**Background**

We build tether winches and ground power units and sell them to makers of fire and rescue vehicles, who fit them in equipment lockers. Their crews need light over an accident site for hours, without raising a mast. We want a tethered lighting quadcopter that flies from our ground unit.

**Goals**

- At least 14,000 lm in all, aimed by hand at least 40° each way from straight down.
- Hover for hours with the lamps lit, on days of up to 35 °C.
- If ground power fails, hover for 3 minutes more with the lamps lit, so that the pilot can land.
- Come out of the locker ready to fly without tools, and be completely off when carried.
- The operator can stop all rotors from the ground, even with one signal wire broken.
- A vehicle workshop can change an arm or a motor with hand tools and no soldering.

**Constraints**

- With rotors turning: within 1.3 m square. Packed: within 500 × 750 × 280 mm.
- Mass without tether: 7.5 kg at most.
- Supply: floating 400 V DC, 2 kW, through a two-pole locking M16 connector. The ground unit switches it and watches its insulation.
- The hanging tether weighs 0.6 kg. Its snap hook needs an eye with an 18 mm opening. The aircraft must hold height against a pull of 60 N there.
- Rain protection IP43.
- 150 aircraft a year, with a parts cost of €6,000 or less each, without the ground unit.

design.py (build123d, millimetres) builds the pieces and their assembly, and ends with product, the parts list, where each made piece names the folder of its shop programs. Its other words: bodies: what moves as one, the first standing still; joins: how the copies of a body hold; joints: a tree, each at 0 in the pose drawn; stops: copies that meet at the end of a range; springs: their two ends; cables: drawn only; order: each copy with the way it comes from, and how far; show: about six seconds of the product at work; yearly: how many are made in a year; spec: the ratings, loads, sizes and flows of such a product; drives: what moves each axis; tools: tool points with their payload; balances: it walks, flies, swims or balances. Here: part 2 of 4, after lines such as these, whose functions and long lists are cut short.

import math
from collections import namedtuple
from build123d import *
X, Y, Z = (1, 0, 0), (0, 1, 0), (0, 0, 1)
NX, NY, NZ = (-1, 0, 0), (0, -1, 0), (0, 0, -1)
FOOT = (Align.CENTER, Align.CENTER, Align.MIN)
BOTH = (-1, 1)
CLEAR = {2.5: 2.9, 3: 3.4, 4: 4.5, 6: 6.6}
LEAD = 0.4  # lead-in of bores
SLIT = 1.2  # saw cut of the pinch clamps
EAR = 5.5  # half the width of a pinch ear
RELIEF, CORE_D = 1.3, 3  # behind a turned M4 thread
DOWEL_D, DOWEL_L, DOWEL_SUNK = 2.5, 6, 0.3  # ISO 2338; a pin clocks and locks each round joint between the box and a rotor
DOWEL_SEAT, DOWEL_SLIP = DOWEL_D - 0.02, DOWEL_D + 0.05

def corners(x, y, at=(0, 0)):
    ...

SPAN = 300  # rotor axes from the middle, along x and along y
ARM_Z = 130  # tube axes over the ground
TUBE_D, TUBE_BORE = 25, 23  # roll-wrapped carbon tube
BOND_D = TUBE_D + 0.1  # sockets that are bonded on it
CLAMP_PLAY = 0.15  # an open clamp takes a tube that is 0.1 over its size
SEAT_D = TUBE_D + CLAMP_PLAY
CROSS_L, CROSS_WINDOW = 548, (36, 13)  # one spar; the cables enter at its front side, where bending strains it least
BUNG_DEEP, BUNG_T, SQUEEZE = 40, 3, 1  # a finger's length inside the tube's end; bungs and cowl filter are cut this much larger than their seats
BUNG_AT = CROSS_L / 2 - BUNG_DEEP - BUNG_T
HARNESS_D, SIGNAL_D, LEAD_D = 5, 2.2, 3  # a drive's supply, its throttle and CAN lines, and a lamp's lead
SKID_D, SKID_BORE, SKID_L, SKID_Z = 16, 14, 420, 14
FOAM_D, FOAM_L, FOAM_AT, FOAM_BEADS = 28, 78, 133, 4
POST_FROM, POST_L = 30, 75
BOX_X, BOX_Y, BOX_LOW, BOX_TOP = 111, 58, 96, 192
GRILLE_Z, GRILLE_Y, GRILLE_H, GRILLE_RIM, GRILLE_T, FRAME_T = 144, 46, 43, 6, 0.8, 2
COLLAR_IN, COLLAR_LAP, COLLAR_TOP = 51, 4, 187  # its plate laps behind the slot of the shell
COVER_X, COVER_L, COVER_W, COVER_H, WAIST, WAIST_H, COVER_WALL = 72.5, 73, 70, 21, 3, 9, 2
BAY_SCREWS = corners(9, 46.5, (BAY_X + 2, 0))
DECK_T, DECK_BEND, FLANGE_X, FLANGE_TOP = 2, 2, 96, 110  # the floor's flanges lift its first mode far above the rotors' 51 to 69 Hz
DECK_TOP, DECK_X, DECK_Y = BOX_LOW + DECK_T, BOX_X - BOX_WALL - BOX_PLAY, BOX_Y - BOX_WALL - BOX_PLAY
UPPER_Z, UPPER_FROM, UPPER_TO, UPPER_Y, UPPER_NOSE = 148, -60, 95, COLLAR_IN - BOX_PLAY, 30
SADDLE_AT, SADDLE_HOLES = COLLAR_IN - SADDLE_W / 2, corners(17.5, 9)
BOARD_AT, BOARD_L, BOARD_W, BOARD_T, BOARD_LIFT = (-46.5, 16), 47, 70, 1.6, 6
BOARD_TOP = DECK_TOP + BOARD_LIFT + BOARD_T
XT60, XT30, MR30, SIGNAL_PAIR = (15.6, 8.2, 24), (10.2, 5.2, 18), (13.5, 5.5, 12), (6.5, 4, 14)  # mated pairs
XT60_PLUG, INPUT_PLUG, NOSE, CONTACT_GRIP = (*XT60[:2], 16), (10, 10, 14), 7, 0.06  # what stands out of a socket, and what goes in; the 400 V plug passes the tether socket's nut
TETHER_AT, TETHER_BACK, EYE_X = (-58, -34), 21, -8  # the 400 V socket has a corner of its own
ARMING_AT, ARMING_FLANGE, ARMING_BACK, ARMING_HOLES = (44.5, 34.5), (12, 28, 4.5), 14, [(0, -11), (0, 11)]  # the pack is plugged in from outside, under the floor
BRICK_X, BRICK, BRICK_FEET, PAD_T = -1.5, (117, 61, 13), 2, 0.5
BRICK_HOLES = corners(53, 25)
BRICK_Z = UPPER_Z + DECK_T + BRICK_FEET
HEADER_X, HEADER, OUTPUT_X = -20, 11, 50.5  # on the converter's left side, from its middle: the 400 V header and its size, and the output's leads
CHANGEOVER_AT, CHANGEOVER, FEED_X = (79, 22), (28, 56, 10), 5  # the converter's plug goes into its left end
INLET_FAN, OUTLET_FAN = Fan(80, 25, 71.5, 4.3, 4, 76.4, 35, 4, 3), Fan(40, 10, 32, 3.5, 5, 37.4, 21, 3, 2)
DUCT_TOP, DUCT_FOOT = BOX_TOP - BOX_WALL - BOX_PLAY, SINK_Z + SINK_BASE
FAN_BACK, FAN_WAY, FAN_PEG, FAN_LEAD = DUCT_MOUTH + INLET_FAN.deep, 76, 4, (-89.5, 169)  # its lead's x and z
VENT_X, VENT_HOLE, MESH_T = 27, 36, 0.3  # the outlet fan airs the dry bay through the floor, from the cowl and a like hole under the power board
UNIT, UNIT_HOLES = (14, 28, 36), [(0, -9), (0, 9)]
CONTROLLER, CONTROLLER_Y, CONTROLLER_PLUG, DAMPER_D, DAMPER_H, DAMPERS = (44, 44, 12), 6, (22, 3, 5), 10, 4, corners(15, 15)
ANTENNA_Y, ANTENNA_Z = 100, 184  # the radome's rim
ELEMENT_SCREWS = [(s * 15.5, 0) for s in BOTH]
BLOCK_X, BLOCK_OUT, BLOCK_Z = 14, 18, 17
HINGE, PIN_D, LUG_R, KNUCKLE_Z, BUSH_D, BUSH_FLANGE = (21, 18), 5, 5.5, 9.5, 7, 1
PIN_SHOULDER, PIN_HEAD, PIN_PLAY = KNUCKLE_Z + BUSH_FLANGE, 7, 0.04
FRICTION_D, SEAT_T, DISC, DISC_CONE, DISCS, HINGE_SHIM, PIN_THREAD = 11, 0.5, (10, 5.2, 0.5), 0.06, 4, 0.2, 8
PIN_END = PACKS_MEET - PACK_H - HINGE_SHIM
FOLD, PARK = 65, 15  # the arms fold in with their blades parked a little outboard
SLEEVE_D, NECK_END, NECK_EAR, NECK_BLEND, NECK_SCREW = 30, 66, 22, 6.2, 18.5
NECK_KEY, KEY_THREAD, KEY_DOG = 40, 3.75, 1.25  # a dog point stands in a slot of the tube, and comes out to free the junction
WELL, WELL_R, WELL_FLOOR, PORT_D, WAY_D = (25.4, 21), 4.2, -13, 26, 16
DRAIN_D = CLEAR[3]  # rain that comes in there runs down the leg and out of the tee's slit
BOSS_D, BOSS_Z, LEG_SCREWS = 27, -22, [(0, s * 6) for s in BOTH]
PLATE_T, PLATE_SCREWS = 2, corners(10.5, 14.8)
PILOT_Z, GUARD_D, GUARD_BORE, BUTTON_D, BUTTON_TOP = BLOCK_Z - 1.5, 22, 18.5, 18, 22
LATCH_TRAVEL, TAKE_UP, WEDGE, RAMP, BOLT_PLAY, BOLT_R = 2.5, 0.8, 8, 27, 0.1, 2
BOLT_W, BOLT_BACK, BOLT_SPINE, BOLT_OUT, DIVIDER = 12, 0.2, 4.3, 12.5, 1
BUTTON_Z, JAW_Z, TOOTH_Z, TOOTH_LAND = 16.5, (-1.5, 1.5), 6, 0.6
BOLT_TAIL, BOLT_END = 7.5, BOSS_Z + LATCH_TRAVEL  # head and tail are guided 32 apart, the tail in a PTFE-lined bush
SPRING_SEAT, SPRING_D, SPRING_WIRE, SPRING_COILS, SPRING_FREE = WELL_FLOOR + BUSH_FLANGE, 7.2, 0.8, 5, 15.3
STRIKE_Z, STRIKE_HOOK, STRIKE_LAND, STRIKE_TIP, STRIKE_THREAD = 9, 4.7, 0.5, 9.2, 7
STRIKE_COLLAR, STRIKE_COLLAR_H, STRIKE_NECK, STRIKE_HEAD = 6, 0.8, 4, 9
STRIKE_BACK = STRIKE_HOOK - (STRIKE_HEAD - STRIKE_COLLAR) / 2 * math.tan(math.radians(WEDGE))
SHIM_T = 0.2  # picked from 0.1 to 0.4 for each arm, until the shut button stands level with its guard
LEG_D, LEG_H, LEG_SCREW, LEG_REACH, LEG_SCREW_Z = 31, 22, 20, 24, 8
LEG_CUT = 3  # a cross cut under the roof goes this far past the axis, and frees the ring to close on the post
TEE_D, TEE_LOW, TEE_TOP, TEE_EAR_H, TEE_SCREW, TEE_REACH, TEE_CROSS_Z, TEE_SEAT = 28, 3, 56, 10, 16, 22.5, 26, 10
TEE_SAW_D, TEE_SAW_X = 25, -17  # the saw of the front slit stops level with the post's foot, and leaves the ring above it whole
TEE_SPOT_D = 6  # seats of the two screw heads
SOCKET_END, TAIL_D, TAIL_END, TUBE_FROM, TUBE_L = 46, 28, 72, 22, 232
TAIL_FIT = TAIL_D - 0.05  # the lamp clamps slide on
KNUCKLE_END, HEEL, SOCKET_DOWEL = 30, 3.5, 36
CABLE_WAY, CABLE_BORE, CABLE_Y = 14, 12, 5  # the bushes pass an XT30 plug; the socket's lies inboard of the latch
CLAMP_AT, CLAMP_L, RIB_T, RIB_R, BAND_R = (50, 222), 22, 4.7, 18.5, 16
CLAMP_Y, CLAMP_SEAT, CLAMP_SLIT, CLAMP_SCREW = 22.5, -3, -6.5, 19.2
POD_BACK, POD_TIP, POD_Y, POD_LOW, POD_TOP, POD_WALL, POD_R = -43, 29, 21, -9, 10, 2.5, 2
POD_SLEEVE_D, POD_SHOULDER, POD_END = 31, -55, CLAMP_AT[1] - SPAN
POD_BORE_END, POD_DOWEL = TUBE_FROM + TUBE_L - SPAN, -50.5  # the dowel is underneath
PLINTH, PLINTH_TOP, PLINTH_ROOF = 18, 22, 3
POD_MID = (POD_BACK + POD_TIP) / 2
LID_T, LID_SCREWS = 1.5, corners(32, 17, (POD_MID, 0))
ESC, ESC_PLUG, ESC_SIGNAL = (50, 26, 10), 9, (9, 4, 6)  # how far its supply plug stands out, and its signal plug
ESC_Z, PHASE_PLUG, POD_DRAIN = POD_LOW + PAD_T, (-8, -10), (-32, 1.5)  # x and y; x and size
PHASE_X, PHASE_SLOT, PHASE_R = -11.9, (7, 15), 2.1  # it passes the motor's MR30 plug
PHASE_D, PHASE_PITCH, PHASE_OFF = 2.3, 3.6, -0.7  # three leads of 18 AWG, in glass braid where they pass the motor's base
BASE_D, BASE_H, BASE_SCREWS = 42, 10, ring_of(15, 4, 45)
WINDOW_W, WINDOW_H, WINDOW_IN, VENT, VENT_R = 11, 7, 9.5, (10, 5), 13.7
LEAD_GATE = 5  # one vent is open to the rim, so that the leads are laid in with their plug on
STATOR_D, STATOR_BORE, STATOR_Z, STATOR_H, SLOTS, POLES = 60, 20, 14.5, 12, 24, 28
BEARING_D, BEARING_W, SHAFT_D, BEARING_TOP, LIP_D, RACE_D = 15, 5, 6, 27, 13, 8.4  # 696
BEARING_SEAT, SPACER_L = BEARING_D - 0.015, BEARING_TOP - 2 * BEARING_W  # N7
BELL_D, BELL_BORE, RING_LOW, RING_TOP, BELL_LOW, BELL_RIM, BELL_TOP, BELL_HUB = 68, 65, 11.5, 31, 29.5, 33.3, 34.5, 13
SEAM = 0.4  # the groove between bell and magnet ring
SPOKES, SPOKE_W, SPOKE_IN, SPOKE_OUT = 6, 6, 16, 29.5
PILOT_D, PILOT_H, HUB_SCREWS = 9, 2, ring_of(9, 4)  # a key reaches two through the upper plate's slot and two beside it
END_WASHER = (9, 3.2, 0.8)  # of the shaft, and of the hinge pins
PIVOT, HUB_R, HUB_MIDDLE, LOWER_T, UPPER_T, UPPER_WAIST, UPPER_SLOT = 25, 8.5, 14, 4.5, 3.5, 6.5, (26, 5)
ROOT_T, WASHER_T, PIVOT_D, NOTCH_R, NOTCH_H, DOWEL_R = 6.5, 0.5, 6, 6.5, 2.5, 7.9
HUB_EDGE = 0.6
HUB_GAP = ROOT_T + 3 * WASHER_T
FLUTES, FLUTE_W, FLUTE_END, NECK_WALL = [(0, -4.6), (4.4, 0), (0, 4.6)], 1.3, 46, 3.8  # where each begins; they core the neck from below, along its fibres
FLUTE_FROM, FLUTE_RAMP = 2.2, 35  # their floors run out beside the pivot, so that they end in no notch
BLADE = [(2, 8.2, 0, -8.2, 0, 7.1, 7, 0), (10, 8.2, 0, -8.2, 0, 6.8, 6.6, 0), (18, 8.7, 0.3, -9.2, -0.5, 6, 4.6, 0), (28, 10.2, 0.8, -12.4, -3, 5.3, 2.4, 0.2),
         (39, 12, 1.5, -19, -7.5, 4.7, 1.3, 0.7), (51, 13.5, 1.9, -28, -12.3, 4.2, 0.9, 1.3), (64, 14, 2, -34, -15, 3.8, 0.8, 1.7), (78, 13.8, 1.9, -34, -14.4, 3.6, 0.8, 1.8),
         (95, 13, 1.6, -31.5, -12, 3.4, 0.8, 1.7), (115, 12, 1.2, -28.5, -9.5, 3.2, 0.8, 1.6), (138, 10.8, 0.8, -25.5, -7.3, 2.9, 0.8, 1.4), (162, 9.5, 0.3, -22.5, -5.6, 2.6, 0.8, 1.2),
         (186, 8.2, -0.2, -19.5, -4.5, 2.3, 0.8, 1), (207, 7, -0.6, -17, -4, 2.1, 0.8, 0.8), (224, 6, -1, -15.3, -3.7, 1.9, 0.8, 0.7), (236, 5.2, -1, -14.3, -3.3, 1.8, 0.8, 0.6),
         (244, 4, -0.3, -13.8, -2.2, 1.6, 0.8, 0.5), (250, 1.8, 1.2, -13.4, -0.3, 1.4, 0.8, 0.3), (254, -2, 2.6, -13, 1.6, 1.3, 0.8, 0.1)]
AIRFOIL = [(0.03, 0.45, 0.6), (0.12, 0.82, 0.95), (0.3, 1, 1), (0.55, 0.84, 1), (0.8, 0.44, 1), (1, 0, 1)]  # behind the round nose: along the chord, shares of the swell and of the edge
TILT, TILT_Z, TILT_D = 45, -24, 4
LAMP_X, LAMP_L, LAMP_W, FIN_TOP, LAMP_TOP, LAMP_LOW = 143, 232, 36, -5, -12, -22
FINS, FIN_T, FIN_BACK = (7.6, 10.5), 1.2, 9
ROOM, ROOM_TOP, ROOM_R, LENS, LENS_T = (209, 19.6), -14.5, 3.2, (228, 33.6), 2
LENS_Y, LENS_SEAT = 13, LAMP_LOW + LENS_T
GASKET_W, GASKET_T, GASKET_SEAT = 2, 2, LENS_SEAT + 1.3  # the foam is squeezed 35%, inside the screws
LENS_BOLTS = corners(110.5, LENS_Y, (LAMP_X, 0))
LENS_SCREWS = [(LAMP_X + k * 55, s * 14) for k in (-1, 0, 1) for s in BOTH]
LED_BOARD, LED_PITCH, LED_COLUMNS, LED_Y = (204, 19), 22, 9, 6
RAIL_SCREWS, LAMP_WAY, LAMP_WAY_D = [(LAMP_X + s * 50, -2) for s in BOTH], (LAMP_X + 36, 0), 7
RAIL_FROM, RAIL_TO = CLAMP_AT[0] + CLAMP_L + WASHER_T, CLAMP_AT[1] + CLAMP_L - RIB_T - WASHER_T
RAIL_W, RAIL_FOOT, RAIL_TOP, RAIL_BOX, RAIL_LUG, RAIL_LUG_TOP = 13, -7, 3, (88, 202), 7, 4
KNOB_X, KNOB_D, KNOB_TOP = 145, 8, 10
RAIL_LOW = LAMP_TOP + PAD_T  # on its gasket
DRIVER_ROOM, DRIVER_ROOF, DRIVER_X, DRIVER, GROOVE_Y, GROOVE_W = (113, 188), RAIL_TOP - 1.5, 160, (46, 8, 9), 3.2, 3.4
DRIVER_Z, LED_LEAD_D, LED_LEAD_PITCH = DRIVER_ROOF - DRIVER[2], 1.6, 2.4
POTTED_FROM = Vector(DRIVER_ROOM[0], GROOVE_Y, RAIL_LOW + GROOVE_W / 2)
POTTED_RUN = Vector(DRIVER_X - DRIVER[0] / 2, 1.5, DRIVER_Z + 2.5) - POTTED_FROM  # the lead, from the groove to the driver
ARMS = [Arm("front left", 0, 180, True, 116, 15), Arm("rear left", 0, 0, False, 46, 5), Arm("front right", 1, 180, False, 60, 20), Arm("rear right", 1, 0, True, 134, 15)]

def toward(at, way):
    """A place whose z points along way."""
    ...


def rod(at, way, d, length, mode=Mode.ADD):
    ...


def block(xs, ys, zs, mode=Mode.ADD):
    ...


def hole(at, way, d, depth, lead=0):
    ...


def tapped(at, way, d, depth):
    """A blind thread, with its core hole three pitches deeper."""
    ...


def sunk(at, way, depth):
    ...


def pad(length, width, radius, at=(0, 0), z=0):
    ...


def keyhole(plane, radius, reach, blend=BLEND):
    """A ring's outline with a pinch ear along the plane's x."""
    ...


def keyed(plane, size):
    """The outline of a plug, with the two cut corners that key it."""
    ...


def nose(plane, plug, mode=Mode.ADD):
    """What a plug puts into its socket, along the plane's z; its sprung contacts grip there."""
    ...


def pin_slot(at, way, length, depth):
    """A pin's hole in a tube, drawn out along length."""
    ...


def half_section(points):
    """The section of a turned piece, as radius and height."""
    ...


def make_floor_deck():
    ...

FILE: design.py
def half_button(z, play=0):
    """The outline of a bolt's head, or with play of its window."""
    with BuildSketch(Plane.XY.offset(z)) as sketch:
        Circle(BUTTON_D / 2 + play)
        with Locations((DIVIDER + BOLT_PLAY - play, 0)):
            Rectangle(BUTTON_D, 2 * BUTTON_D, align=(Align.MIN, Align.CENTER), mode=Mode.INTERSECT)
        fillet([v for v in sketch.vertices() if abs(v.Y) > 1], BOLT_R + play)
    return sketch.sketch


def make_latch_plate():
    """Its ring guards the two buttons, which lie flush in it."""
    top = BLOCK_Z + PLATE_T
    with BuildPart() as plate:
        extrude(pad(2 * BLOCK_X, 2 * BLOCK_OUT, 3, z=BLOCK_Z), PLATE_T)
        extrude(pad(WELL[0] - 0.1, WELL[1] - 0.1, WELL_R, z=PILOT_Z), BLOCK_Z - PILOT_Z)
        rod((0, 0, top), Z, GUARD_D, BUTTON_TOP - top)
        hole((0, 0, BUTTON_TOP), NZ, GUARD_BORE, BUTTON_TOP - top, LEAD)
        for turn in (0, 180):
            extrude(Rot(0, 0, turn) * half_button(PILOT_Z, BOLT_PLAY), top - PILOT_Z, mode=Mode.SUBTRACT)
        for x, y in PLATE_SCREWS:
            hole((x, y, top), NZ, CLEAR[2.5], PLATE_T)
    return plate.part


def make_latch_button():
    """The bolt of the arm on +x: the strike enters its jaw over the tooth."""
    def wedge(z):
        return (BLOCK_X - SHIM_T - STRIKE_HOOK + (z - STRIKE_Z + STRIKE_HEAD / 2) * math.tan(math.radians(WEDGE)), z)

    crest, shoulder, neck = wedge(TOOTH_Z)[0] + TOOTH_LAND, PILOT_Z - TAKE_UP, DIVIDER + BOLT_PLAY
    with BuildPart() as bolt:
        with BuildSketch(Plane.XZ) as side:
            Polygon((BOLT_BACK, JAW_Z[0]), (BOLT_OUT, JAW_Z[0]), (BOLT_OUT, TOOTH_Z - (BOLT_OUT - crest) * math.tan(math.radians(RAMP))), (crest, TOOTH_Z), wedge(TOOTH_Z), wedge(JAW_Z[1]),
                    (BOLT_SPINE, JAW_Z[1]), (BOLT_SPINE, BUTTON_Z), (BOLT_SPINE + BOLT_R + 0.2, BUTTON_Z), (BOLT_SPINE, BUTTON_Z + 1), (neck, BUTTON_Z + 1), (neck, shoulder), (BOLT_BACK, shoulder), align=None)
            fillet([v for v in side.vertices() if v.Y == JAW_Z[1] or (v.X, v.Y) == (BOLT_SPINE, BUTTON_Z)], BOLT_R)
        extrude(amount=BOLT_W / 2, both=True)
        extrude(half_button(BUTTON_Z), BUTTON_TOP - BUTTON_Z)
        rod((BOLT_TAIL, 0, JAW_Z[0]), NZ, PIN_D - PIN_PLAY, JAW_Z[0] - BOLT_END)
        chamfer(bolt.edges().group_by(Axis.Z)[0], 0.3)
    return bolt.part


def make_latch_spring():
    with BuildPart() as spring:
        Cylinder(SPRING_D / 2, JAW_Z[0] - SPRING_SEAT, align=FOOT)
        hole((0, 0, 0), Z, SPRING_D - 2 * SPRING_WIRE, SPRING_FREE)
    return spring.part


def make_strike():
    """Its collar stands on z = 0, its thread points down; the back of its head is a cone that lies along the bolt's wedge."""
    core, collar, neck, head = (d / 2 for d in (CORE_D, STRIKE_COLLAR, STRIKE_NECK, STRIKE_HEAD))
    rim = STRIKE_HOOK + STRIKE_LAND
    with BuildPart() as strike:
        revolve(half_section([(0, -STRIKE_THREAD), (core, -STRIKE_THREAD), (2, 0.5 - STRIKE_THREAD), (2, -RELIEF), (core, -RELIEF), (core, 0), (collar, 0), (collar, STRIKE_COLLAR_H), (neck, STRIKE_COLLAR_H),
                              (neck, STRIKE_BACK), (collar, STRIKE_BACK), (head, STRIKE_HOOK), (head, rim), (head - (STRIKE_TIP - rim) * math.tan(math.radians(RAMP)), STRIKE_TIP), (0, STRIKE_TIP)]), Axis.Z)
        block((-head, head), (-0.4, 0.4), (STRIKE_TIP - 1.2, STRIKE_TIP), Mode.SUBTRACT)  # for the screwdriver
    return strike.part


def make_hinge_pin():
    """Heights as the junction's; its head runs in the upper lug and bears on the upper bush."""
    r, head = (PIN_D - PIN_PLAY) / 2, (PIN_HEAD - PIN_PLAY) / 2
    with BuildPart() as pin:
        revolve(half_section([(0, PIN_END), (r - 0.2, PIN_END), (r, PIN_END + 0.2), (r, PIN_SHOULDER), (head, PIN_SHOULDER), (head, BLOCK_Z - 0.3), (head - 0.3, BLOCK_Z), (0, BLOCK_Z)]), Axis.Z)
        tapped((0, 0, PIN_END), Z, 3, PIN_THREAD)
        block((-PIN_HEAD, PIN_HEAD), (-0.4, 0.4), (BLOCK_Z - 1.2, BLOCK_Z), Mode.SUBTRACT)  # for the screwdriver
    return pin.part


def make_leg_socket():
    """Origin as the junction's; the ear points outboard."""
    top = BOSS_Z + 1
    low, seat = top - LEG_H, POST_FROM + POST_L - ARM_Z
    with BuildPart() as socket:
        extrude(keyhole(Plane((0, 0, low), NY, Z), LEG_D / 2, LEG_REACH), LEG_H)
        hole((0, 0, top), NZ, BOSS_D + 0.1, 1)
        hole((0, 0, low), Z, SEAT_D, seat - low, LEAD)
        for x, y in LEG_SCREWS:
            hole((x, y, top), NZ, CLEAR[4], LEG_H)
        hole((0, 0, top), NZ, DRAIN_D, LEG_H)
        block((-SLIT / 2, SLIT / 2), (-LEG_REACH, -11), (low, top), Mode.SUBTRACT)
        block((-LEG_D, LEG_D), (-LEG_REACH, LEG_CUT), (seat - SLIT, seat), Mode.SUBTRACT)
        hole((0, -LEG_SCREW, low + LEG_SCREW_Z), NX, CLEAR[3], EAR)
        hole((0, -LEG_SCREW, low + LEG_SCREW_Z), X, 3, EAR)
    return socket.part


def make_skid_tee():
    """Origin on the ground, under the post."""
    with BuildPart() as tee:
        rod((0, 0, TEE_LOW), Z, TEE_D, TEE_TOP - TEE_LOW)
        chamfer(tee.edges().group_by(Axis.Z)[0], 1.5)
        extrude(keyhole(Plane.XY.offset(TEE_TOP - TEE_EAR_H), TEE_D / 2, TEE_REACH), TEE_EAR_H)
        hole((0, 0, TEE_TOP), NZ, SEAT_D, TEE_TOP - POST_FROM, LEAD)
        hole((-TEE_D, 0, SKID_Z), X, SKID_D + CLAMP_PLAY, 2 * TEE_D)
        block((0, TEE_D), (-SLIT / 2, SLIT / 2), (SKID_Z, TEE_TOP), Mode.SUBTRACT)
        block((-TEE_D, 0), (-SLIT / 2, SLIT / 2), (SKID_Z, POST_FROM), Mode.SUBTRACT)
        hole((TEE_SAW_X, -SLIT / 2, POST_FROM), Y, TEE_SAW_D, SLIT)
        # A cross cut through the inboard half lets the skid's jaw and the post's ring close each by itself
        block((-TEE_D, TEE_D), (0, TEE_D), (POST_FROM, POST_FROM + SLIT), Mode.SUBTRACT)
        for x, seat, z in ((TEE_SCREW, EAR, TEE_TOP - TEE_EAR_H / 2), (0, TEE_SEAT, TEE_CROSS_Z)):
            hole((x, 0, z), NY, CLEAR[3], TEE_D)
            hole((x, 0, z), Y, 3, TEE_D)
            hole((x, -seat, z), NY, TEE_SPOT_D, TEE_D)
    return tee.part


def make_foot_sleeve():
    bead, r = FOAM_L / FOAM_BEADS, FOAM_D / 2
    with BuildPart() as foot:
        with BuildSketch(Plane.XZ):
            with BuildLine():
                for k in range(FOAM_BEADS):
                    ThreePointArc((r - 0.8, k * bead), (r, (k + 0.5) * bead), (r - 0.8, (k + 1) * bead))
                Polyline((r - 0.8, FOAM_L), (SKID_D / 2 - 0.2, FOAM_L), (SKID_D / 2 - 0.2, 0), (r - 0.8, 0))
            make_face()
            fillet([v for v in vertices() if v.X > r - 1 and min(v.Y, FOAM_L - v.Y) < 0.01], 2)
        revolve(axis=Axis.Z)
    return foot.part


# ---------------------------------------------------------------- arms

def make_arm_socket():
    """Alike above and below, so that it serves both sides."""
    a = math.radians(180 - FOLD)
    reach, back = HINGE[0] - BLOCK_X, -LUG_R
    heel = (reach * math.cos(a) + HEEL * math.sin(a), reach * math.sin(a) - HEEL * math.cos(a))
    corner = (back, (reach - back * math.cos(a)) / math.sin(a))
    with BuildPart() as socket:
        rod((BLOCK_X, 0, 0), X, SLEEVE_D, SOCKET_END - BLOCK_X)
        rod((SOCKET_END, 0, 0), X, TAIL_FIT, TAIL_END - SOCKET_END)
        chamfer(socket.edges().group_by(Axis.X)[-1], LEAD)
        with BuildSketch():
            with Locations(HINGE):
                Polygon((back, -8), (KNUCKLE_END - HINGE[0], -8), (KNUCKLE_END - HINGE[0], 2), heel, corner, align=None)
            fillet(vertices().sort_by_distance((HINGE[0] + corner[0], HINGE[1] + corner[1], 0))[0], 5)
        extrude(amount=KNUCKLE_Z, both=True)
        hole((TAIL_END, 0, 0), NX, BOND_D, TAIL_END - TUBE_FROM, LEAD)
        hole((BLOCK_X, CABLE_Y, 0), X, CABLE_WAY, TUBE_FROM - BLOCK_X, 0.3)
        for s in BOTH:
            hole((*HINGE, s * KNUCKLE_Z), (0, 0, -s), BUSH_D, 2 * KNUCKLE_Z, 0.3)
            hole((BLOCK_X, 0, s * STRIKE_Z), X, 4, TUBE_FROM - BLOCK_X)
        hole((SOCKET_DOWEL, 0, 0), NY, DOWEL_SEAT, SLEEVE_D)
    return socket.part


def make_lamp_clamp():
    """Along x from 0; the far rib carries the lug, whose flanks stop the lamp."""
    apex = TILT_Z + FIN_TOP / math.cos(math.radians(TILT))

    def flank(y):
        return (y, apex + abs(y) * math.tan(math.radians(TILT)))

    def tangent(radius, s):
        turn = math.atan2(CLAMP_SEAT, CLAMP_Y) + math.acos(radius / math.hypot(CLAMP_Y, CLAMP_SEAT))
        return (s * radius * math.cos(turn), radius * math.sin(turn))

    with BuildPart() as clamp:
        for x, foot in ((0, [flank(-12), flank(12)]), (CLAMP_L - RIB_T, [flank(0)])):
            with BuildSketch(Plane.YZ.offset(x)):
                with BuildLine():
                    ThreePointArc(tangent(RIB_R, 1), (0, RIB_R), tangent(RIB_R, -1))
                    Polyline(tangent(RIB_R, -1), (-CLAMP_Y, CLAMP_SEAT), flank(-CLAMP_Y), *foot, flank(CLAMP_Y), (CLAMP_Y, CLAMP_SEAT), tangent(RIB_R, 1))
                make_face()
                if x:
                    fillet(vertices().sort_by(Axis.Y)[0], 5.6)
            extrude(amount=RIB_T)
        with BuildSketch(Plane.YZ.offset(RIB_T)):
            Circle(BAND_R)
            Polygon((0, 0), (0, -BAND_R), flank(15), flank(CLAMP_Y), (CLAMP_Y, CLAMP_SEAT), tangent(BAND_R, 1), align=None)
        extrude(amount=CLAMP_L - 2 * RIB_T)
        hole((0, 0, 0), X, TAIL_D, CLAMP_L, LEAD)
        hole((CLAMP_L, 0, 0), NX, TAIL_D, CLAMP_L, LEAD)
        block((0, CLAMP_L), (0, CLAMP_Y), (CLAMP_SLIT - SLIT / 2, CLAMP_SLIT + SLIT / 2), Mode.SUBTRACT)
        with BuildSketch(Plane.XY.offset(CLAMP_SEAT)):
            with Locations((CLAMP_L / 2, CLAMP_SCREW + 3)):
                SlotCenterToCenter(6, 6, rotation=90)
        extrude(amount=RIB_R, mode=Mode.SUBTRACT)
        hole((CLAMP_L / 2, CLAMP_SCREW, CLAMP_SLIT), Z, CLEAR[3], RIB_R)
        hole((CLAMP_L / 2, CLAMP_SCREW, CLAMP_SLIT), NZ, 3, RIB_R)
        hole((CLAMP_L, 0, TILT_Z), NX, TILT_D + 0.1, RIB_T)
    return clamp.part


def make_pod():
    with BuildPart() as pod:
        with BuildSketch(Plane.XY.offset(POD_LOW)):
            with Locations((POD_MID, 0)):
                Rectangle(POD_TIP - POD_BACK, 2 * POD_Y)
            fillet(vertices().group_by(Axis.X)[-1], POD_R)
        extrude(amount=POD_TOP - POD_LOW)
        extrude(pad(2 * PLINTH, 2 * PLINTH, POD_R, z=POD_TOP), PLINTH_TOP - POD_TOP)
        rod((POD_BACK, 0, 0), NX, POD_SLEEVE_D, POD_BACK - POD_SHOULDER)
        rod((POD_SHOULDER, 0, 0), NX, TAIL_FIT, POD_SHOULDER - POD_END)
        chamfer(pod.edges().group_by(Axis.X)[0], LEAD)
        with BuildSketch(Plane.XY.offset(POD_LOW)):  # room for the speed controller
            with Locations((POD_MID + 0.75, 0)):
                Rectangle(POD_TIP - POD_BACK - 2 * POD_WALL - 1.5, 2 * (POD_Y - POD_WALL))
            with Locations(*LID_SCREWS):
                Rectangle(7, 7, mode=Mode.SUBTRACT)
            walls = [v for v in vertices() if abs(v.Y) > POD_Y - POD_WALL - 0.1 or not POD_BACK + 5 < v.X < POD_TIP - 3]
            fillet([v for v in walls if abs(v.Y) < POD_Y - POD_WALL - 0.1], 3.2)
            fillet([v for v in vertices() if abs(v.Y) > POD_Y - POD_WALL - 0.1], 3.2)
        extrude(amount=POD_TOP - POD_WALL - POD_LOW, mode=Mode.SUBTRACT)
        extrude(pad(2 * (PLINTH - POD_WALL), 2 * (PLINTH - POD_WALL), 4.2), PLINTH_TOP - PLINTH_ROOF, mode=Mode.SUBTRACT)
        hole((POD_END, 0, 0), X, BOND_D, POD_BORE_END - POD_END, LEAD)
        hole((POD_END, 0, 0), X, CABLE_WAY, POD_BACK + 6 - POD_END)
        hole((POD_DOWEL, 0, 0), NZ, DOWEL_SEAT, POD_SLEEVE_D)
        for d, places in ((CLEAR[3], BASE_SCREWS), (LIP_D - 1, [(0, 0)])):
            for x, y in places:
                hole((x, y, PLINTH_TOP), NZ, d, PLINTH_ROOF)
        extrude(pad(*PHASE_SLOT, PHASE_R, (PHASE_X, 0), PLINTH_TOP), -PLINTH_ROOF, mode=Mode.SUBTRACT)
        for x, y in LID_SCREWS:
            tapped((x, y, POD_LOW), Z, 2.5, 5.5)
    return pod.part


def make_pod_cover():
    with BuildPart() as cover:
        with BuildSketch():
            with Locations((POD_MID + 0.1, 0)):
                RectangleRounded(POD_TIP - POD_BACK - 0.2, 2 * POD_Y, POD_R)
            with Locations(*LID_SCREWS):
                Circle(CLEAR[2.5] / 2, mode=Mode.SUBTRACT)
            with Locations((POD_DRAIN[0], 0)):
                Circle(POD_DRAIN[1] / 2, mode=Mode.SUBTRACT)
        extrude(amount=LID_T)
    return cover.part


def make_phase_bung():
    """Grips the three leads, flush with the plinth, so that no water stands there."""
    with BuildPart() as bung:  # a knife slits it from each hole to the rim
        with BuildSketch():
            RectangleRounded(*(size + SQUEEZE for size in PHASE_SLOT), PHASE_R + SQUEEZE / 2)
            with Locations((PHASE_OFF, 0)), GridLocations(0, PHASE_PITCH, 1, 3):
                Circle(PHASE_D / 2, mode=Mode.SUBTRACT)
        extrude(amount=PLINTH_ROOF)
    return bung.part


# ---------------------------------------------------------------- motors and propellers

def make_motor_base():
    r, seat, top = BASE_D / 2, STATOR_BORE / 2 - 0.02, BEARING_TOP + 1
    with BuildPart() as base:
        revolve(half_section([(0, 0), (r - 0.5, 0), (r, 0.5), (r, BASE_H), (seat + 1, BASE_H), (seat + 1, STATOR_Z), (seat, STATOR_Z), (seat, top - LEAD), (seat - LEAD, top), (0, top)]), Axis.Z)
        hole((0, 0, 0), Z, BEARING_SEAT, BEARING_TOP, LEAD)
        hole((0, 0, 0), Z, LIP_D, top)
        with BuildSketch():
            with PolarLocations(WINDOW_IN + WINDOW_W, 4):
                SlotCenterToCenter(WINDOW_W, WINDOW_W)
        extrude(amount=WINDOW_H, mode=Mode.SUBTRACT)
        with BuildSketch():
            with PolarLocations(VENT_R, 4):
                SlotOverall(*VENT, rotation=90)
            with Locations((-VENT_R, 0)):
                Rectangle(r, LEAD_GATE, align=(Align.MAX, Align.CENTER))
        extrude(amount=BASE_H, mode=Mode.SUBTRACT)
        for x, y in BASE_SCREWS:
            hole((x, y, 0), Z, 3, BASE_H)
    return base.part


def make_bearing_spacer():
    with BuildPart() as spacer:
        Cylinder(BEARING_D / 2 - 0.05, SPACER_L, align=FOOT)
        hole((0, 0, 0), Z, LIP_D - 0.5, SPACER_L)
    return spacer.part


def make_shaft_spacer():
    """The shaft screw clamps the inner rings through it, and not through the balls."""
    with BuildPart() as spacer:
        Cylinder(RACE_D / 2, SPACER_L, align=FOOT)
        hole((0, 0, 0), Z, SHAFT_D + 0.1, SPACER_L)
    return spacer.part


def make_motor_bell():
    r, spigot = BELL_D / 2, BELL_BORE / 2 - 0.02
    with BuildPart() as bell:
        revolve(half_section([(0, BEARING_TOP), (RACE_D / 2, BEARING_TOP), (RACE_D / 2, BELL_LOW), (spigot - 0.3, BELL_LOW), (spigot, BELL_LOW + 0.3), (spigot, RING_TOP),
                              (r - SEAM, RING_TOP), (r, RING_TOP + SEAM), (r, BELL_RIM - 0.6), (r - 0.6, BELL_RIM), (BELL_HUB, BELL_TOP), (0, BELL_TOP)]), Axis.Z)
        with BuildSketch(Plane.XY.offset(BELL_LOW)) as windows:
            Circle(SPOKE_OUT)
            Circle(SPOKE_IN, mode=Mode.SUBTRACT)
            with PolarLocations(SPOKE_OUT / 2 + 2, SPOKES):
                Rectangle(SPOKE_OUT, SPOKE_W, mode=Mode.SUBTRACT)
            fillet([v for v in windows.vertices() if abs(v.Y) > 0.1], 3.2)
        extrude(amount=BELL_TOP - BELL_LOW, mode=Mode.SUBTRACT)
        hole((0, 0, BELL_TOP), NZ, SHAFT_D, BELL_TOP, 0.3)
        for x, y in HUB_SCREWS:
            hole((x, y, BELL_TOP), NZ, 3, BELL_TOP - BELL_LOW)
    return bell.part

def make_motor_shaft():
    r, seat, pilot, top = SHAFT_D / 2, SHAFT_D / 2 + 0.015, PILOT_D / 2 - 0.02, BELL_TOP + PILOT_H
    with BuildPart() as shaft:
        revolve(half_section([(0, 0.1), (r - 0.3, 0.1), (r, 0.4), (r, BEARING_TOP + 0.5), (seat, BEARING_TOP + 0.5), (seat, BELL_TOP), (pilot, BELL_TOP), (pilot, top - 0.3), (pilot - 0.3, top), (0, top)]), Axis.Z)
        tapped((0, 0, 0.1), Z, 3, 8.5)
    return shaft.part


def make_lower_hub_plate():
    with BuildPart() as plate:
        with BuildSketch() as outline:
            SlotCenterToCenter(2 * PIVOT, 2 * HUB_R)
            Circle(HUB_MIDDLE)
            fillet([v for v in outline.vertices() if abs(v.X) < HUB_MIDDLE], 8)
        extrude(amount=LOWER_T)
        chamfer(plate.faces().sort_by(Axis.Z)[-1].outer_wire().edges(), HUB_EDGE)
        hole((0, 0, 0), Z, PILOT_D, LOWER_T)
        for x, y in HUB_SCREWS:
            sunk((x, y, LOWER_T), NZ, LOWER_T)
        for s in BOTH:
            hole((s * PIVOT, 0, 0), Z, 3, LOWER_T)
            hole((s * (PIVOT - DOWEL_R), 0, 0), Z, DOWEL_SEAT, LOWER_T)
    return plate.part


def make_upper_hub_plate():
    with BuildPart() as plate:
        with BuildSketch() as outline:
            with Locations((-PIVOT, 0), (PIVOT, 0)):
                Circle(HUB_R)
            Rectangle(2 * PIVOT, 2 * UPPER_WAIST)
            fillet([v for v in outline.vertices() if abs(v.Y) > 1], 8)
            SlotOverall(*UPPER_SLOT, mode=Mode.SUBTRACT)
        extrude(amount=UPPER_T)
        chamfer(plate.faces().sort_by(Axis.Z)[-1].outer_wire().edges(), HUB_EDGE)
        for s in BOTH:
            sunk((s * PIVOT, 0, UPPER_T), NZ, UPPER_T)
    return plate.part


def make_blade_sleeve():
    with BuildPart() as sleeve:
        Cylinder(PIVOT_D / 2, HUB_GAP, align=FOOT)
        chamfer(sleeve.edges().filter_by(GeomType.CIRCLE), 0.3)
        hole((0, 0, 0), Z, 3.1, HUB_GAP)
    return sleeve.part


def camber(row, share, hand):
    """A point of a blade row's middle line, from the leading edge (0) to the trailing edge (1)."""
    x, y0, z0, y1, z1, _, _, rise = row
    return Vector(x, hand * (y0 + (y1 - y0) * share), z0 + (z1 - z0) * share + 4 * rise * share * (1 - share))


def blade_section(row, hand):
    """One curve from the trailing edge round the nose and back."""
    thick, edge = row[5:7]
    stations = [(-1, *at) for at in AIRFOIL[::-1]] + [(0, 0, 0, 0)] + [(1, *at) for at in AIRFOIL]
    skin = [camber(row, share, hand) + Vector(0, 0, side * ((thick - edge) * swell + edge * full) / 2) for side, share, swell, full in stations]
    return Face(Wire([Edge.make_spline(skin, parameters=[side * math.sqrt(share) for side, share, _, _ in stations]), Edge.make_line(skin[-1], skin[0])]))


def make_blade_ccw():
    """Origin on the pivot, the span along x."""
    with BuildPart() as wing:
        loft([blade_section(row, 1) for row in BLADE])
    with BuildPart() as flutes:
        with BuildSketch():
            for x, y in FLUTES:
                with Locations(((x + FLUTE_END) / 2, y)):
                    SlotOverall(FLUTE_END - x, FLUTE_W)
        extrude(amount=2 * ROOT_T, both=True)
        add(Pos(0, 0, -NECK_WALL) * wing.part, mode=Mode.INTERSECT)
        split(bisect_by=Plane(Location((FLUTE_FROM, 0, -ROOT_T / 2), (0, -FLUTE_RAMP, 0))), keep=Keep.BOTTOM)
    with BuildPart() as blade:
        Cylinder(HUB_R, ROOT_T)
        chamfer(blade.edges().filter_by(GeomType.CIRCLE), LEAD)
        with BuildSketch(Plane.XY.offset(-ROOT_T / 2)):  # its shoulders meet the dowel
            with Locations((DOWEL_D / 2, 0)):
                Rectangle(2 * HUB_R, 3 * HUB_R, align=(Align.MAX, Align.CENTER))
            Circle(NOTCH_R, mode=Mode.SUBTRACT)
        extrude(amount=NOTCH_H, mode=Mode.SUBTRACT)
        add(wing.part)
        for s in BOTH:  # the root's faces run on along the neck
            block((0, 2 * HUB_R), (-2 * HUB_R, 2 * HUB_R), (s * ROOT_T / 2, s * ROOT_T), Mode.SUBTRACT)
        add(flutes.part, mode=Mode.SUBTRACT)
        hole((0, 0, -ROOT_T / 2), Z, PIVOT_D + 0.2, ROOT_T)
    return blade.part


def make_blade_cw():
    with BuildPart() as blade:
        mirror(make_blade_ccw(), Plane.XZ)
    return blade.part


# ---------------------------------------------------------------- lamps

def lamp_outline():
    """The housing's extruded section, as y and z."""
    half = [p for y in FINS for p in ((y - FIN_T / 2, LAMP_TOP), (y - FIN_T / 2, FIN_TOP), (y + FIN_T / 2, FIN_TOP), (y + FIN_T / 2, LAMP_TOP))] + [(LAMP_W / 2, LAMP_TOP), (LAMP_W / 2, LAMP_LOW)]
    return half[::-1] + [(-y, z) for y, z in half]


def round_room(by):
    """The outline of the LEDs' room, grown by a width."""
    return ROOM[0] + 2 * by, ROOM[1] + 2 * by, ROOM_R + by


def make_lamp_housing():
    with BuildPart() as housing:
        with BuildSketch(Plane.YZ.offset(LAMP_X)):
            Polygon(*lamp_outline(), align=None)
        extrude(amount=LAMP_L / 2, both=True)
        for s in BOTH:  # the fins stand back from the nuts
            block((LAMP_X + s * (LAMP_L / 2 - FIN_BACK - 2), LAMP_X + s * LAMP_L / 2), (-LAMP_W, LAMP_W), (LAMP_TOP, 0), Mode.SUBTRACT)
        for outline, floor in (((LENS[0] + 0.4, LENS[1] + 0.4, ROOM_R), LENS_SEAT), (round_room(GASKET_W + 0.1), GASKET_SEAT), (round_room(0), ROOM_TOP)):
            extrude(pad(*outline, (LAMP_X, 0), LAMP_LOW), floor - LAMP_LOW, mode=Mode.SUBTRACT)
        for d, places in ((CLEAR[3], LENS_BOLTS + RAIL_SCREWS), (LAMP_WAY_D, [LAMP_WAY])):
            for x, y in places:
                hole((x, y, LAMP_LOW), Z, d, LAMP_TOP - LAMP_LOW)
        for x, y in LENS_SCREWS:
            tapped((x, y, LENS_SEAT), Z, 2.5, 5)
    return housing.part


def driver_room():
    return pad(DRIVER_ROOM[1] - DRIVER_ROOM[0], RAIL_W - 3, 3.2, (sum(DRIVER_ROOM) / 2, 0), RAIL_LOW)


def make_lamp_rail():
    half = RAIL_W / 2
    with BuildPart() as rail:
        block((RAIL_FROM, RAIL_TO), (-half, half), (RAIL_LOW, RAIL_FOOT))
        block(RAIL_BOX, (-half, half), (RAIL_LOW, RAIL_TOP))
        rod((KNOB_X, 0, RAIL_TOP), Z, KNOB_D, KNOB_TOP - RAIL_TOP)
        for x, s in ((RAIL_FROM, 1), (RAIL_TO, -1)):
            block((x, x + s * RAIL_LUG), (-half, half), (RAIL_LOW, RAIL_LUG_TOP))
            hole((x, 0, 0), (s, 0, 0), 3, RAIL_LUG)
        extrude(driver_room(), DRIVER_ROOF - RAIL_LOW, mode=Mode.SUBTRACT)
        block((RAIL_FROM, DRIVER_ROOM[0] + 4), (GROOVE_Y - GROOVE_W / 2, GROOVE_Y + GROOVE_W / 2), (RAIL_LOW, RAIL_LOW + GROOVE_W), Mode.SUBTRACT)
        for x, y in RAIL_SCREWS:
            tapped((x, y, RAIL_LOW), Z, 3, 7)
    return rail.part


def make_lamp_lens():
    with BuildPart() as lens:
        with BuildSketch():
            with Locations((LAMP_X, 0)):
                RectangleRounded(*LENS, 3)
            for d, places in ((3.2, LENS_BOLTS), (2.7, LENS_SCREWS)):
                with Locations(*places):
                    Circle(d / 2, mode=Mode.SUBTRACT)
        extrude(amount=LENS_T)
    return lens.part


def make_lamp_gasket():
    with BuildPart() as gasket:
        with BuildSketch():
            with Locations((LAMP_X, 0)):
                RectangleRounded(*round_room(GASKET_W))
                RectangleRounded(*round_room(0), mode=Mode.SUBTRACT)
        extrude(amount=GASKET_T)
    return gasket.part


def make_led_board():
    """Origin in its middle; it hangs upside down."""
    with BuildPart() as board:
        with BuildSketch():
            Rectangle(*LED_BOARD)
            with Locations(*[(x - LAMP_X, -y) for x, y in RAIL_SCREWS]):
                Circle(1.6, mode=Mode.SUBTRACT)
        extrude(amount=BOARD_T)
    return board.part


# ---------------------------------------------------------------- bought parts

HEADS = {("ISO4762", 3): (5.5, 3, 2.5), ("ISO4762", 4): (7, 4, 3), ("ISO7380", 2.5): (4.7, 1.4, 1.5), ("ISO7380", 3): (5.7, 1.65, 2), ("ISO10642", 3): (6.7, 1.86, 2), ("TAPPING", 2.2): (4.2, 1.8, 1.5)}


def make_screw(standard, d, length):
    across, high, key = HEADS[standard, d]
    r, head = d / 2, across / 2
    crown = {"ISO4762": [(r, 0), (head, 0), (head, high - 0.3), (head - 0.3, high)], "ISO10642": [(r, -high), (head, 0)]}.get(standard, [(r, 0), (head, 0), (head, 0.25), (0.8 * head, 0.65 * high), (0.48 * head, high)])
    tip = [(0, -length), (0.2, -length), (r, 0.8 * d - length)] if standard == "TAPPING" else [(0, -length), (r - 0.3, -length), (r, 0.3 - length)]
    with BuildPart() as screw:
        revolve(half_section([*tip, *crown, (0, crown[-1][1])]), Axis.Z)
        with BuildSketch(Plane.XY.offset(crown[-1][1])):
            RegularPolygon(key / 2, 6, major_radius=False)
        extrude(amount=-0.55 * high, mode=Mode.SUBTRACT)
    return screw.part


def make_tube(d, bore, length):
    with BuildPart() as tube:
        Cylinder(d / 2, length, align=FOOT)
        hole((0, 0, 0), Z, bore, length)
    return tube.part


def make_cross_tube():
    """Along y. Its supplier cuts and drills it in one holding, and seals the cut edges with resin."""
    with BuildPart() as tube:
        rod((0, -CROSS_L / 2, 0), Y, TUBE_D, CROSS_L)
        hole((0, -CROSS_L / 2, 0), Y, TUBE_BORE, CROSS_L)
        with BuildSketch(Plane.YZ):
            SlotOverall(*CROSS_WINDOW)
        extrude(amount=-TUBE_D, mode=Mode.SUBTRACT)
        hole((0, -SADDLE_AT, 0), NZ, DOWEL_SLIP, TUBE_D)  # this pin alone places it
        pin_slot((0, SADDLE_AT, 0), NZ, Y, TUBE_D)
        for s in BOTH:
            pin_slot((0, s * (SPAN - NECK_KEY), 0), (-s, 0, 0), Y, TUBE_D)
            hole((0, s * ANTENNA_Y, 0), Z, 4.1, TUBE_D)  # the tip of the post's screw keeps the antenna upright
    return tube.part


def make_arm_tube():
    """Origin as the arm's; drilled like the cross tube, and right through at the pod, so that it serves both sides."""
    with BuildPart() as tube:
        rod((TUBE_FROM, 0, 0), X, TUBE_D, TUBE_L)
        hole((TUBE_FROM, 0, 0), X, TUBE_BORE, TUBE_L)
        pin_slot((SOCKET_DOWEL, 0, 0), NY, X, TUBE_D)
        pin_slot((SPAN + POD_DOWEL, 0, -TUBE_D), Z, X, 2 * TUBE_D)
    return tube.part


def make_nut(d, flats, high, collar=0):
    """Also a hexagon standoff; collar is the nylon insert's height."""
    with BuildPart() as nut:
        with BuildSketch():
            RegularPolygon(flats / 2, 6, major_radius=False)
        extrude(amount=high)
        if collar:
            with Locations((0, 0, high)):
                Cone(0.47 * flats, 0.4 * flats, collar, align=FOOT)
        hole((0, 0, 0), Z, d, high + collar)
    return nut.part


def make_insert(d):
    with BuildPart() as insert:
        rod((0, 0, 0), NZ, d + 1, 4)
        hole((0, 0, 0), NZ, d, 4)
    return insert.part


def make_shoulder_screw():
    """Its shoulder stands on z = 0."""
    with BuildPart() as screw:
        revolve(half_section([(0, -7), (1.2, -7), (1.5, -6.7), (1.5, -1.5), (1.1, -1.5), (1.1, 0), (TILT_D / 2, 0), (TILT_D / 2, 6), (3.5, 6), (3.5, 8.7), (3.2, 9), (0, 9)]), Axis.Z)
        with BuildSketch(Plane.XY.offset(9)):
            RegularPolygon(1, 6, major_radius=False)
        extrude(amount=-1.5, mode=Mode.SUBTRACT)
    return screw.part


def make_dog_screw():
    """Its point stands down from z = 0."""
    with BuildPart() as screw:
        revolve(half_section([(0, -KEY_DOG), (DOWEL_D / 2, -KEY_DOG), (DOWEL_D / 2, 0), (1.6, 0), (2, 0.4), (2, KEY_THREAD - 0.4), (1.6, KEY_THREAD), (0, KEY_THREAD)]), Axis.Z)
        with BuildSketch(Plane.XY.offset(KEY_THREAD)):
            RegularPolygon(1, 6, major_radius=False)
        extrude(amount=-1.5, mode=Mode.SUBTRACT)
    return screw.part


def make_clinch_nut():
    with BuildPart() as nut:
        revolve(half_section([(1.5, -0.9), (2.1, -0.9), (2.1, 0), (3.15, 0), (3.15, 1.5), (1.5, 1.5)]), Axis.Z)
    return nut.part


def make_disc_spring():
    """As fitted, at three quarters of its travel; its outer edge stands on z = 0."""
    outer, inner, thick = DISC[0] / 2, DISC[1] / 2, DISC[2]
    with BuildPart() as disc:
        revolve(half_section([(outer, 0), (outer, thick), (inner, thick + DISC_CONE), (inner, DISC_CONE)]), Axis.Z)
    return disc.part


def make_flanged_bush(bore, d, length, flange):
    """Its flange stands on z = 0."""
    low = BUSH_FLANGE - length
    with BuildPart() as bush:
        revolve(half_section([(bore / 2, low), (d / 2 - 0.3, low), (d / 2, low + 0.5), (d / 2, 0), (flange / 2, 0), (flange / 2, BUSH_FLANGE), (bore / 2 + 0.3, BUSH_FLANGE), (bore / 2, BUSH_FLANGE - 0.3)]), Axis.Z)
    return bush.part


def make_grommet(size):
    """The panel lies under z = 0."""
    with BuildPart() as grommet:
        with Locations((0, 0, size.lip / 2), (0, 0, -size.panel - size.lip / 2)):
            Cylinder(size.flange / 2, size.lip)
        fillet(grommet.edges().filter_by(GeomType.CIRCLE), 0.4 * size.lip)
        rod((0, 0, 0), NZ, size.hole, size.panel)
        hole((0, 0, size.lip), NZ, size.bore, size.panel + 2 * size.lip)
    return grommet.part


def make_vent_mesh():
    with BuildPart() as mesh:
        extrude(pad(OUTLET_FAN.side, OUTLET_FAN.side, 2), -MESH_T)
        for x, y in corners(OUTLET_FAN.pitch / 2, OUTLET_FAN.pitch / 2):
            hole((x, y, 0), NZ, CLEAR[3], MESH_T)
    return mesh.part


def make_dowel(d, length, edge=None):
    with BuildPart() as dowel:
        Cylinder(d / 2, length, align=FOOT)
        chamfer(dowel.edges().filter_by(GeomType.CIRCLE), edge or d / 10)
    return dowel.part


def make_fan_screw():
    with BuildPart() as screw:
        revolve(half_section([(0, -12), (1.8, -12), (2.5, -11), (2.5, -1.35), (3.75, -0.1), (3.75, 0), (0, 0)]), Axis.Z)
        for xs, ys in (((-2, 2), (-0.4, 0.4)), ((-0.4, 0.4), (-2, 2))):
            block(xs, ys, (-1.5, 0), Mode.SUBTRACT)
    return screw.part


def make_skid_plug():
    with BuildPart() as plug:
        revolve(half_section([(0, 2), (SKID_D / 2 - 1.2, 2), (SKID_D / 2, 1), (SKID_D / 2, 0), (SKID_BORE / 2, 0), (SKID_BORE / 2, -9), (SKID_BORE / 2 - 1, -10), (5, -10), (5, 0), (0, 0)]), Axis.Z)
    return plug.part


def make_stator():
    with BuildPart() as stator:
        with BuildSketch(Plane.XY.offset(STATOR_Z)):
            Circle(STATOR_D / 2)
            Circle(STATOR_D / 2 - 1, mode=Mode.SUBTRACT)
            with PolarLocations(STATOR_D / 2, SLOTS, 180 / SLOTS):
                Rectangle(4, 1.6, mode=Mode.SUBTRACT)
            Circle(18.5)
            with PolarLocations(23.5, SLOTS):
                Rectangle(12, 2.6)
            Circle(STATOR_BORE / 2, mode=Mode.SUBTRACT)
        extrude(amount=STATOR_H)
        with Locations((0, 0, STATOR_Z + STATOR_H / 2)):
            with PolarLocations(23.7, SLOTS):
                Box(9, 4.6, STATOR_H + 4)  # windings
    return stator.part


def make_magnet_ring():
    with BuildPart() as ring:
        rod((0, 0, RING_LOW), Z, BELL_D, RING_TOP - RING_LOW)
        chamfer(ring.edges().group_by(Axis.Z)[-1], SEAM)
        hole((0, 0, RING_LOW), Z, BELL_BORE, RING_TOP)
        with Locations((0, 0, STATOR_Z + STATOR_H / 2)):
            with PolarLocations(STATOR_D / 2 + 1.6, POLES):
                Box(2.4, 5.4, STATOR_H + 1)
    return ring.part


def make_case(size, radius=2, threads=()):
    """A bought unit's case, standing on z = 0, with M2.5 holes underneath."""
    with BuildPart() as case:
        extrude(pad(*size[:2], radius), size[2])
        for x, y in threads:
            hole((x, y, 0), Z, 2.5, 6)
    return case.part


HEADER_MOUTH = Plane((HEADER_X, -(BRICK[1] + HEADER) / 2, BRICK[2] / 2), Z, X)  # z points into each socket
FEED_MOUTH = Plane((FEED_X, -CHANGEOVER[1] / 2, CHANGEOVER[2] / 2), X, Y)
ARMING_MOUTH = Plane((0, 0, -DECK_T), Y, Z)


def make_converter():
    with BuildPart() as brick:
        extrude(pad(*BRICK[:2], 3), BRICK[2])
        for x, y in BRICK_HOLES:
            rod((x, y, 0), NZ, 7, BRICK_FEET)
            hole((x, y, BRICK[2]), NZ, CLEAR[3], BRICK[2] + BRICK_FEET)
        block((HEADER_X, HEADER_X + HEADER), (-BRICK[1] / 2 - HEADER, -BRICK[1] / 2), ((BRICK[2] - HEADER) / 2, (BRICK[2] + HEADER) / 2))
        nose(HEADER_MOUTH, INPUT_PLUG, Mode.SUBTRACT)
    return brick.part


def make_plug(size):
    with BuildPart() as plug:
        extrude(keyed(Plane.XY, size), size[2])
    return plug.part


def make_lead_plug(size):
    """Its shoulder lies at z = 0, its nose points up."""
    with BuildPart() as plug:
        extrude(keyed(Plane.XY, size), -size[2])
        nose(Plane.XY, size)
    return plug.part


def make_changeover():
    with BuildPart() as module:
        extrude(pad(*CHANGEOVER[:2], 2), CHANGEOVER[2])
        nose(FEED_MOUTH, XT60, Mode.SUBTRACT)
    return module.part


def make_arming_socket():
    """Its flange stands on z = 0, with two moulded-in nuts; its mouth is flush with the floor's underside."""
    with BuildPart() as socket:
        extrude(pad(*ARMING_FLANGE[:2], 3), ARMING_FLANGE[2])
        extrude(keyed(ARMING_MOUTH, XT60), DECK_T + ARMING_BACK)
        nose(ARMING_MOUTH, XT60, Mode.SUBTRACT)
        for x, y in ARMING_HOLES:
            hole((x, y, 0), Z, 2.5, ARMING_FLANGE[2])
    return socket.part


def make_flight_controller():
    """With the keyed plug of its looms in its side."""
    with BuildPart() as controller:
        extrude(pad(*CONTROLLER[:2], 3), CONTROLLER[2])
        extrude(keyed(Plane((CONTROLLER[0] / 2 - 3 - CONTROLLER_PLUG[0] / 2, -CONTROLLER[1] / 2, CONTROLLER[2] / 2), X, NY), CONTROLLER_PLUG[::2]), CONTROLLER_PLUG[1])
    return controller.part


def make_speed_controller():
    """With the harness's XT30 in its end, and the signal plug and the motor's MR30 on top."""
    with BuildPart() as controller:
        extrude(pad(*ESC[:2], 2), ESC[2])
        extrude(keyed(Plane((-ESC[0] / 2, 0, ESC[2] / 2), Y, NX), XT30), ESC_PLUG)
        extrude(keyed(Plane((-ESC[0] / 2, 0, ESC[2] + ESC_SIGNAL[1] / 2), Y, X), ESC_SIGNAL), ESC_SIGNAL[2])
        extrude(keyed(Plane((PHASE_PLUG[0] - MR30[2] / 2, PHASE_PLUG[1], ESC[2] + MR30[0] / 2), NZ, X), MR30), MR30[2])
    return controller.part


def make_converter_pad():
    with BuildPart() as sheet:
        extrude(pad(*BRICK[:2], 3), PAD_T)
        for x, y in BRICK_HOLES:
            hole((x, y, 0), Z, CLEAR[3], PAD_T)
    return sheet.part


def make_led_pad():
    with BuildPart() as sheet:
        extrude(pad(*LED_BOARD, 2, (LAMP_X, 0), ROOM_TOP), -PAD_T)
        for d, places in ((CLEAR[3], RAIL_SCREWS), (LAMP_WAY_D, [LAMP_WAY])):
            for x, y in places:
                hole((x, y, ROOM_TOP), NZ, d, PAD_T)
    return sheet.part


def make_lamp_potting():
    """Poured round the driver and its leads, level with the edge of the upturned rail; tape dams the groove."""
    with BuildPart() as resin:
        extrude(driver_room(), DRIVER_ROOF - RAIL_LOW)
        extrude(pad(*DRIVER[:2], 1, (DRIVER_X, 0), DRIVER_Z), DRIVER[2], mode=Mode.SUBTRACT)
        hole(POTTED_FROM - POTTED_RUN.normalized(), POTTED_RUN, LEAD_D, POTTED_RUN.length + 2)
        for s in BOTH:
            hole((LAMP_WAY[0], s * LED_LEAD_PITCH / 2, RAIL_LOW), Z, LED_LEAD_D, DRIVER_Z - RAIL_LOW)
    return resin.part


def make_rail_gasket():
    """Seals the rail on the housing, round both screws and the way of the LEDs' leads."""
    with BuildPart() as sheet:
        block((RAIL_FROM, RAIL_TO), (-RAIL_W / 2, RAIL_W / 2), (LAMP_TOP, RAIL_LOW))
        for d, places in ((CLEAR[3], RAIL_SCREWS), (LAMP_WAY_D - 2, [LAMP_WAY])):
            for x, y in places:
                hole((x, y, LAMP_TOP), Z, d, PAD_T)
    return sheet.part


def make_antenna_element():
    with BuildPart() as element:
        revolve(half_section([(0, 0), (19, 0), (19, 6), (14, 6), (13, 38), (0, 38)]), Axis.Z)
        for x, y in ELEMENT_SCREWS:
            hole((x, y, 0), Z, 2.5, 5)
    return element.part


def make_tether_socket():
    """Its flange lies under z = 0; a glued boot covers its solder cups and grips the lead."""
    with BuildPart() as socket:
        revolve(half_section([(0, -6), (7.5, -6), (7.5, -18), (9.5, -18), (9.5, -2), (11, -2), (11, 0), (8, 0), (8, 7), (6.5, 7), (6.5, 15), (4, TETHER_BACK), (0, TETHER_BACK)]), Axis.Z)
        for s in BOTH:
            rod((0, s * 3, -6), NZ, 2, 9)
    return socket.part


def make_eye_bolt():
    with BuildPart() as bolt:
        revolve(half_section([(0, -13), (2.4, -13), (3, -12.4), (3, 0), (10, 0), (10, 2.7), (2.2, 6), (0, 6)]), Axis.Z)
        with Locations(Location((0, 0, 18), (90, 0, 0))):
            Torus(14, 4)
    return bolt.part


def make_aerial():
    """A stub aerial on an SMA bulkhead socket."""
    with BuildPart() as aerial:
        revolve(half_section([(0, -6), (3.15, -6), (3.15, 0), (4.5, 0), (4.5, 11), (3, 13), (0, 13)]), Axis.Z)
    return aerial.part


def make_fan_frame(fan):
    with BuildPart() as frame:
        for z in (0, fan.deep - fan.flange):
            extrude(pad(fan.side, fan.side, (fan.side - fan.pitch) * 0.42, z=z), fan.flange)
        Cylinder(fan.side / 2 - 0.2, fan.deep, align=FOOT)
        hole((0, 0, 0), Z, fan.duct, fan.deep)
        Cylinder(fan.hub / 2, fan.strut, align=FOOT)
        with PolarLocations((fan.duct + fan.hub) / 4, fan.struts, -90):
            Box((fan.duct - fan.hub) / 2 + 1.6, 4, fan.strut, align=FOOT)
        for x, y in corners(fan.pitch / 2, fan.pitch / 2):
            hole((x, y, 0), Z, fan.hole, fan.deep)
    return frame.part


def make_fan_rotor(fan):
    low, high = fan.strut + 0.4, fan.deep - 0.5
    with BuildPart() as rotor:
        with Locations((0, 0, (low + high) / 2)):
            Cylinder(fan.hub / 2, high - low)
            with PolarLocations((fan.duct + fan.hub) / 4 - 1.7, 7):
                Box((fan.duct - fan.hub) / 2, min(high - low, 0.42 * fan.hub) * 1.15, 0.8, rotation=(42, 0, 0))
    return rotor.part


# ---------------------------------------------------------------- places

SIDES = [Location((0, -SPAN, ARM_Z)), Location((0, SPAN, ARM_Z), (0, 0, 180))]
SIDE_NAMES = ["left", "right"]
MASTS = [side * Pos(0, SPAN - ANTENNA_Y, 0) for side in SIDES]
DISHES = [mast * Pos(0, 0, ANTENNA_Z - ARM_Z) for mast in MASTS]
TEES = [side * Pos(0, 0, -ARM_Z) for side in SIDES]
SKID_ENDS = [tee * Rot(0, 0, turn) * Pos(0, 0, SKID_Z) for tee in TEES for turn in (0, 180)]
HANDS = [1 if (a.heading == 0) == (a.side == 0) else -1 for a in ARMS]  # 1 where the arm's +y points inboard
ROOTS = [Location(SIDES[a.side].position, (0, 0, a.heading)) for a in ARMS]
KNUCKLES = [root * Pos(HINGE[0], hand * HINGE[1], 0) for root, hand in zip(ROOTS, HANDS)]
SOCKETS = [root * Rot(90 - 90 * hand, 0, 0) for root, hand in zip(ROOTS, HANDS)]
COLLARS = [side * Location((0, SPAN - COLLAR_IN, 0), (90, 0, 0)) for side in SIDES]
BUNGS = [side * Location((0, SPAN - BUNG_AT, 0), (90, 0, 0)) for side in SIDES]
SADDLES = [Pos(0, s * SADDLE_AT, ARM_Z) for s in BOTH]
CLAMPS = [root * Pos(x, 0, 0) for root in ROOTS for x in CLAMP_AT]
LAMPS = [root * Location((0, 0, TILT_Z), (-hand * a.tilt, 0, 0)) for a, root, hand in zip(ARMS, ROOTS, HANDS)]
PODS = [root * Pos(SPAN, 0, 0) for root in ROOTS]
MOTORS = [pod * Pos(0, 0, PLINTH_TOP) for pod in PODS]
ROTORS = [motor * Rot(0, 0, a.angle - a.heading) for a, motor in zip(ARMS, MOTORS)]
PIVOTS = [rotor * Rot(0, 0, turn) * Pos(PIVOT, 0, 0) for rotor in ROTORS for turn in (0, 180)]
CW, CCW = ([k for k, a in enumerate(ARMS) if a.clockwise == way] for way in (True, False))
FRONT = Location(Plane((-BOX_X, 0, GRILLE_Z), NY, NX))  # z out of the front wall, y up
INLET = Location(Plane((FAN_BACK, 0, GRILLE_Z), NY, NX))
OUTLET = Pos(VENT_X, 0, DECK_TOP + MESH_T)
BOARD, AVIONICS = Pos(*BOARD_AT, BOARD_TOP), Pos(COVER_X, CONTROLLER_Y, DUCT_TOP)
SWITCHING, ARMING, CONVERTER = Pos(*CHANGEOVER_AT, UPPER_Z + DECK_T + PAD_T), Pos(*ARMING_AT, DECK_TOP), Pos(BRICK_X, 0, BRICK_Z)
PACK_END, INPUT_END, OUTPUT_END = ARMING * Location(ARMING_MOUTH), CONVERTER * Location(HEADER_MOUTH), SWITCHING * Location(FEED_MOUTH)  # of the three leads with a plug
TILT_ENDS = [(RAIL_FROM, -1), (RAIL_TO, 1)]


def spots(frames, points, z=0, way=Z):
    """A place at each of the points, on each of the frames."""
    return [frame * toward((*p, z)[:3], way) for frame in frames for p in points]


HERE, MIDDLE = [Location()], [(0, 0)]

if __name__ == "__main__":
    cap, button, flat = (lambda d, length, s=s: make_screw(s, d, length) for s in ("ISO4762", "ISO7380", "ISO10642"))
    pinch_screw, deck_screw, cover_screw, tapping_screw = cap(3, 10), button(3, 8), button(2.5, 6), make_screw("TAPPING", 2.2, 9.5)
    lock_nut, clinch_nut, dowel, hinge_bush = make_nut(3, 5.5, 2.4, 1.6), make_clinch_nut(), make_dowel(DOWEL_D, DOWEL_L), make_flanged_bush(PIN_D, BUSH_D, 5, 10)
    blade_washer, tilt_washer, module = make_tube(12, 6.4, WASHER_T), make_tube(9, 4.3, WASHER_T), make_case(UNIT, threads=UNIT_HOLES)
    vent_mesh, xt60_plug, end_washer = make_vent_mesh(), make_lead_plug(XT60_PLUG), make_tube(*END_WASHER)
    lower_plate, upper_plate, vent_screws = make_lower_hub_plate(), make_upper_hub_plate(), corners(OUTLET_FAN.pitch / 2, OUTLET_FAN.pitch / 2)

    def each(piece, places):
        return [place * piece for place in places]

    assembly = Compound(children=[
        Pos(0, 0, BOX_LOW) * make_floor_deck(),  # Floor deck-1
        *each(clinch_nut, spots(HERE, BAY_SCREWS, DECK_TOP)),  # Bay nut
        Pos(*TETHER_AT, BOX_LOW) * make_tether_socket(),  # Tether socket-1
        Pos(*TETHER_AT, DECK_TOP) * make_nut(16, 19, 3),  # Tether socket nut-1
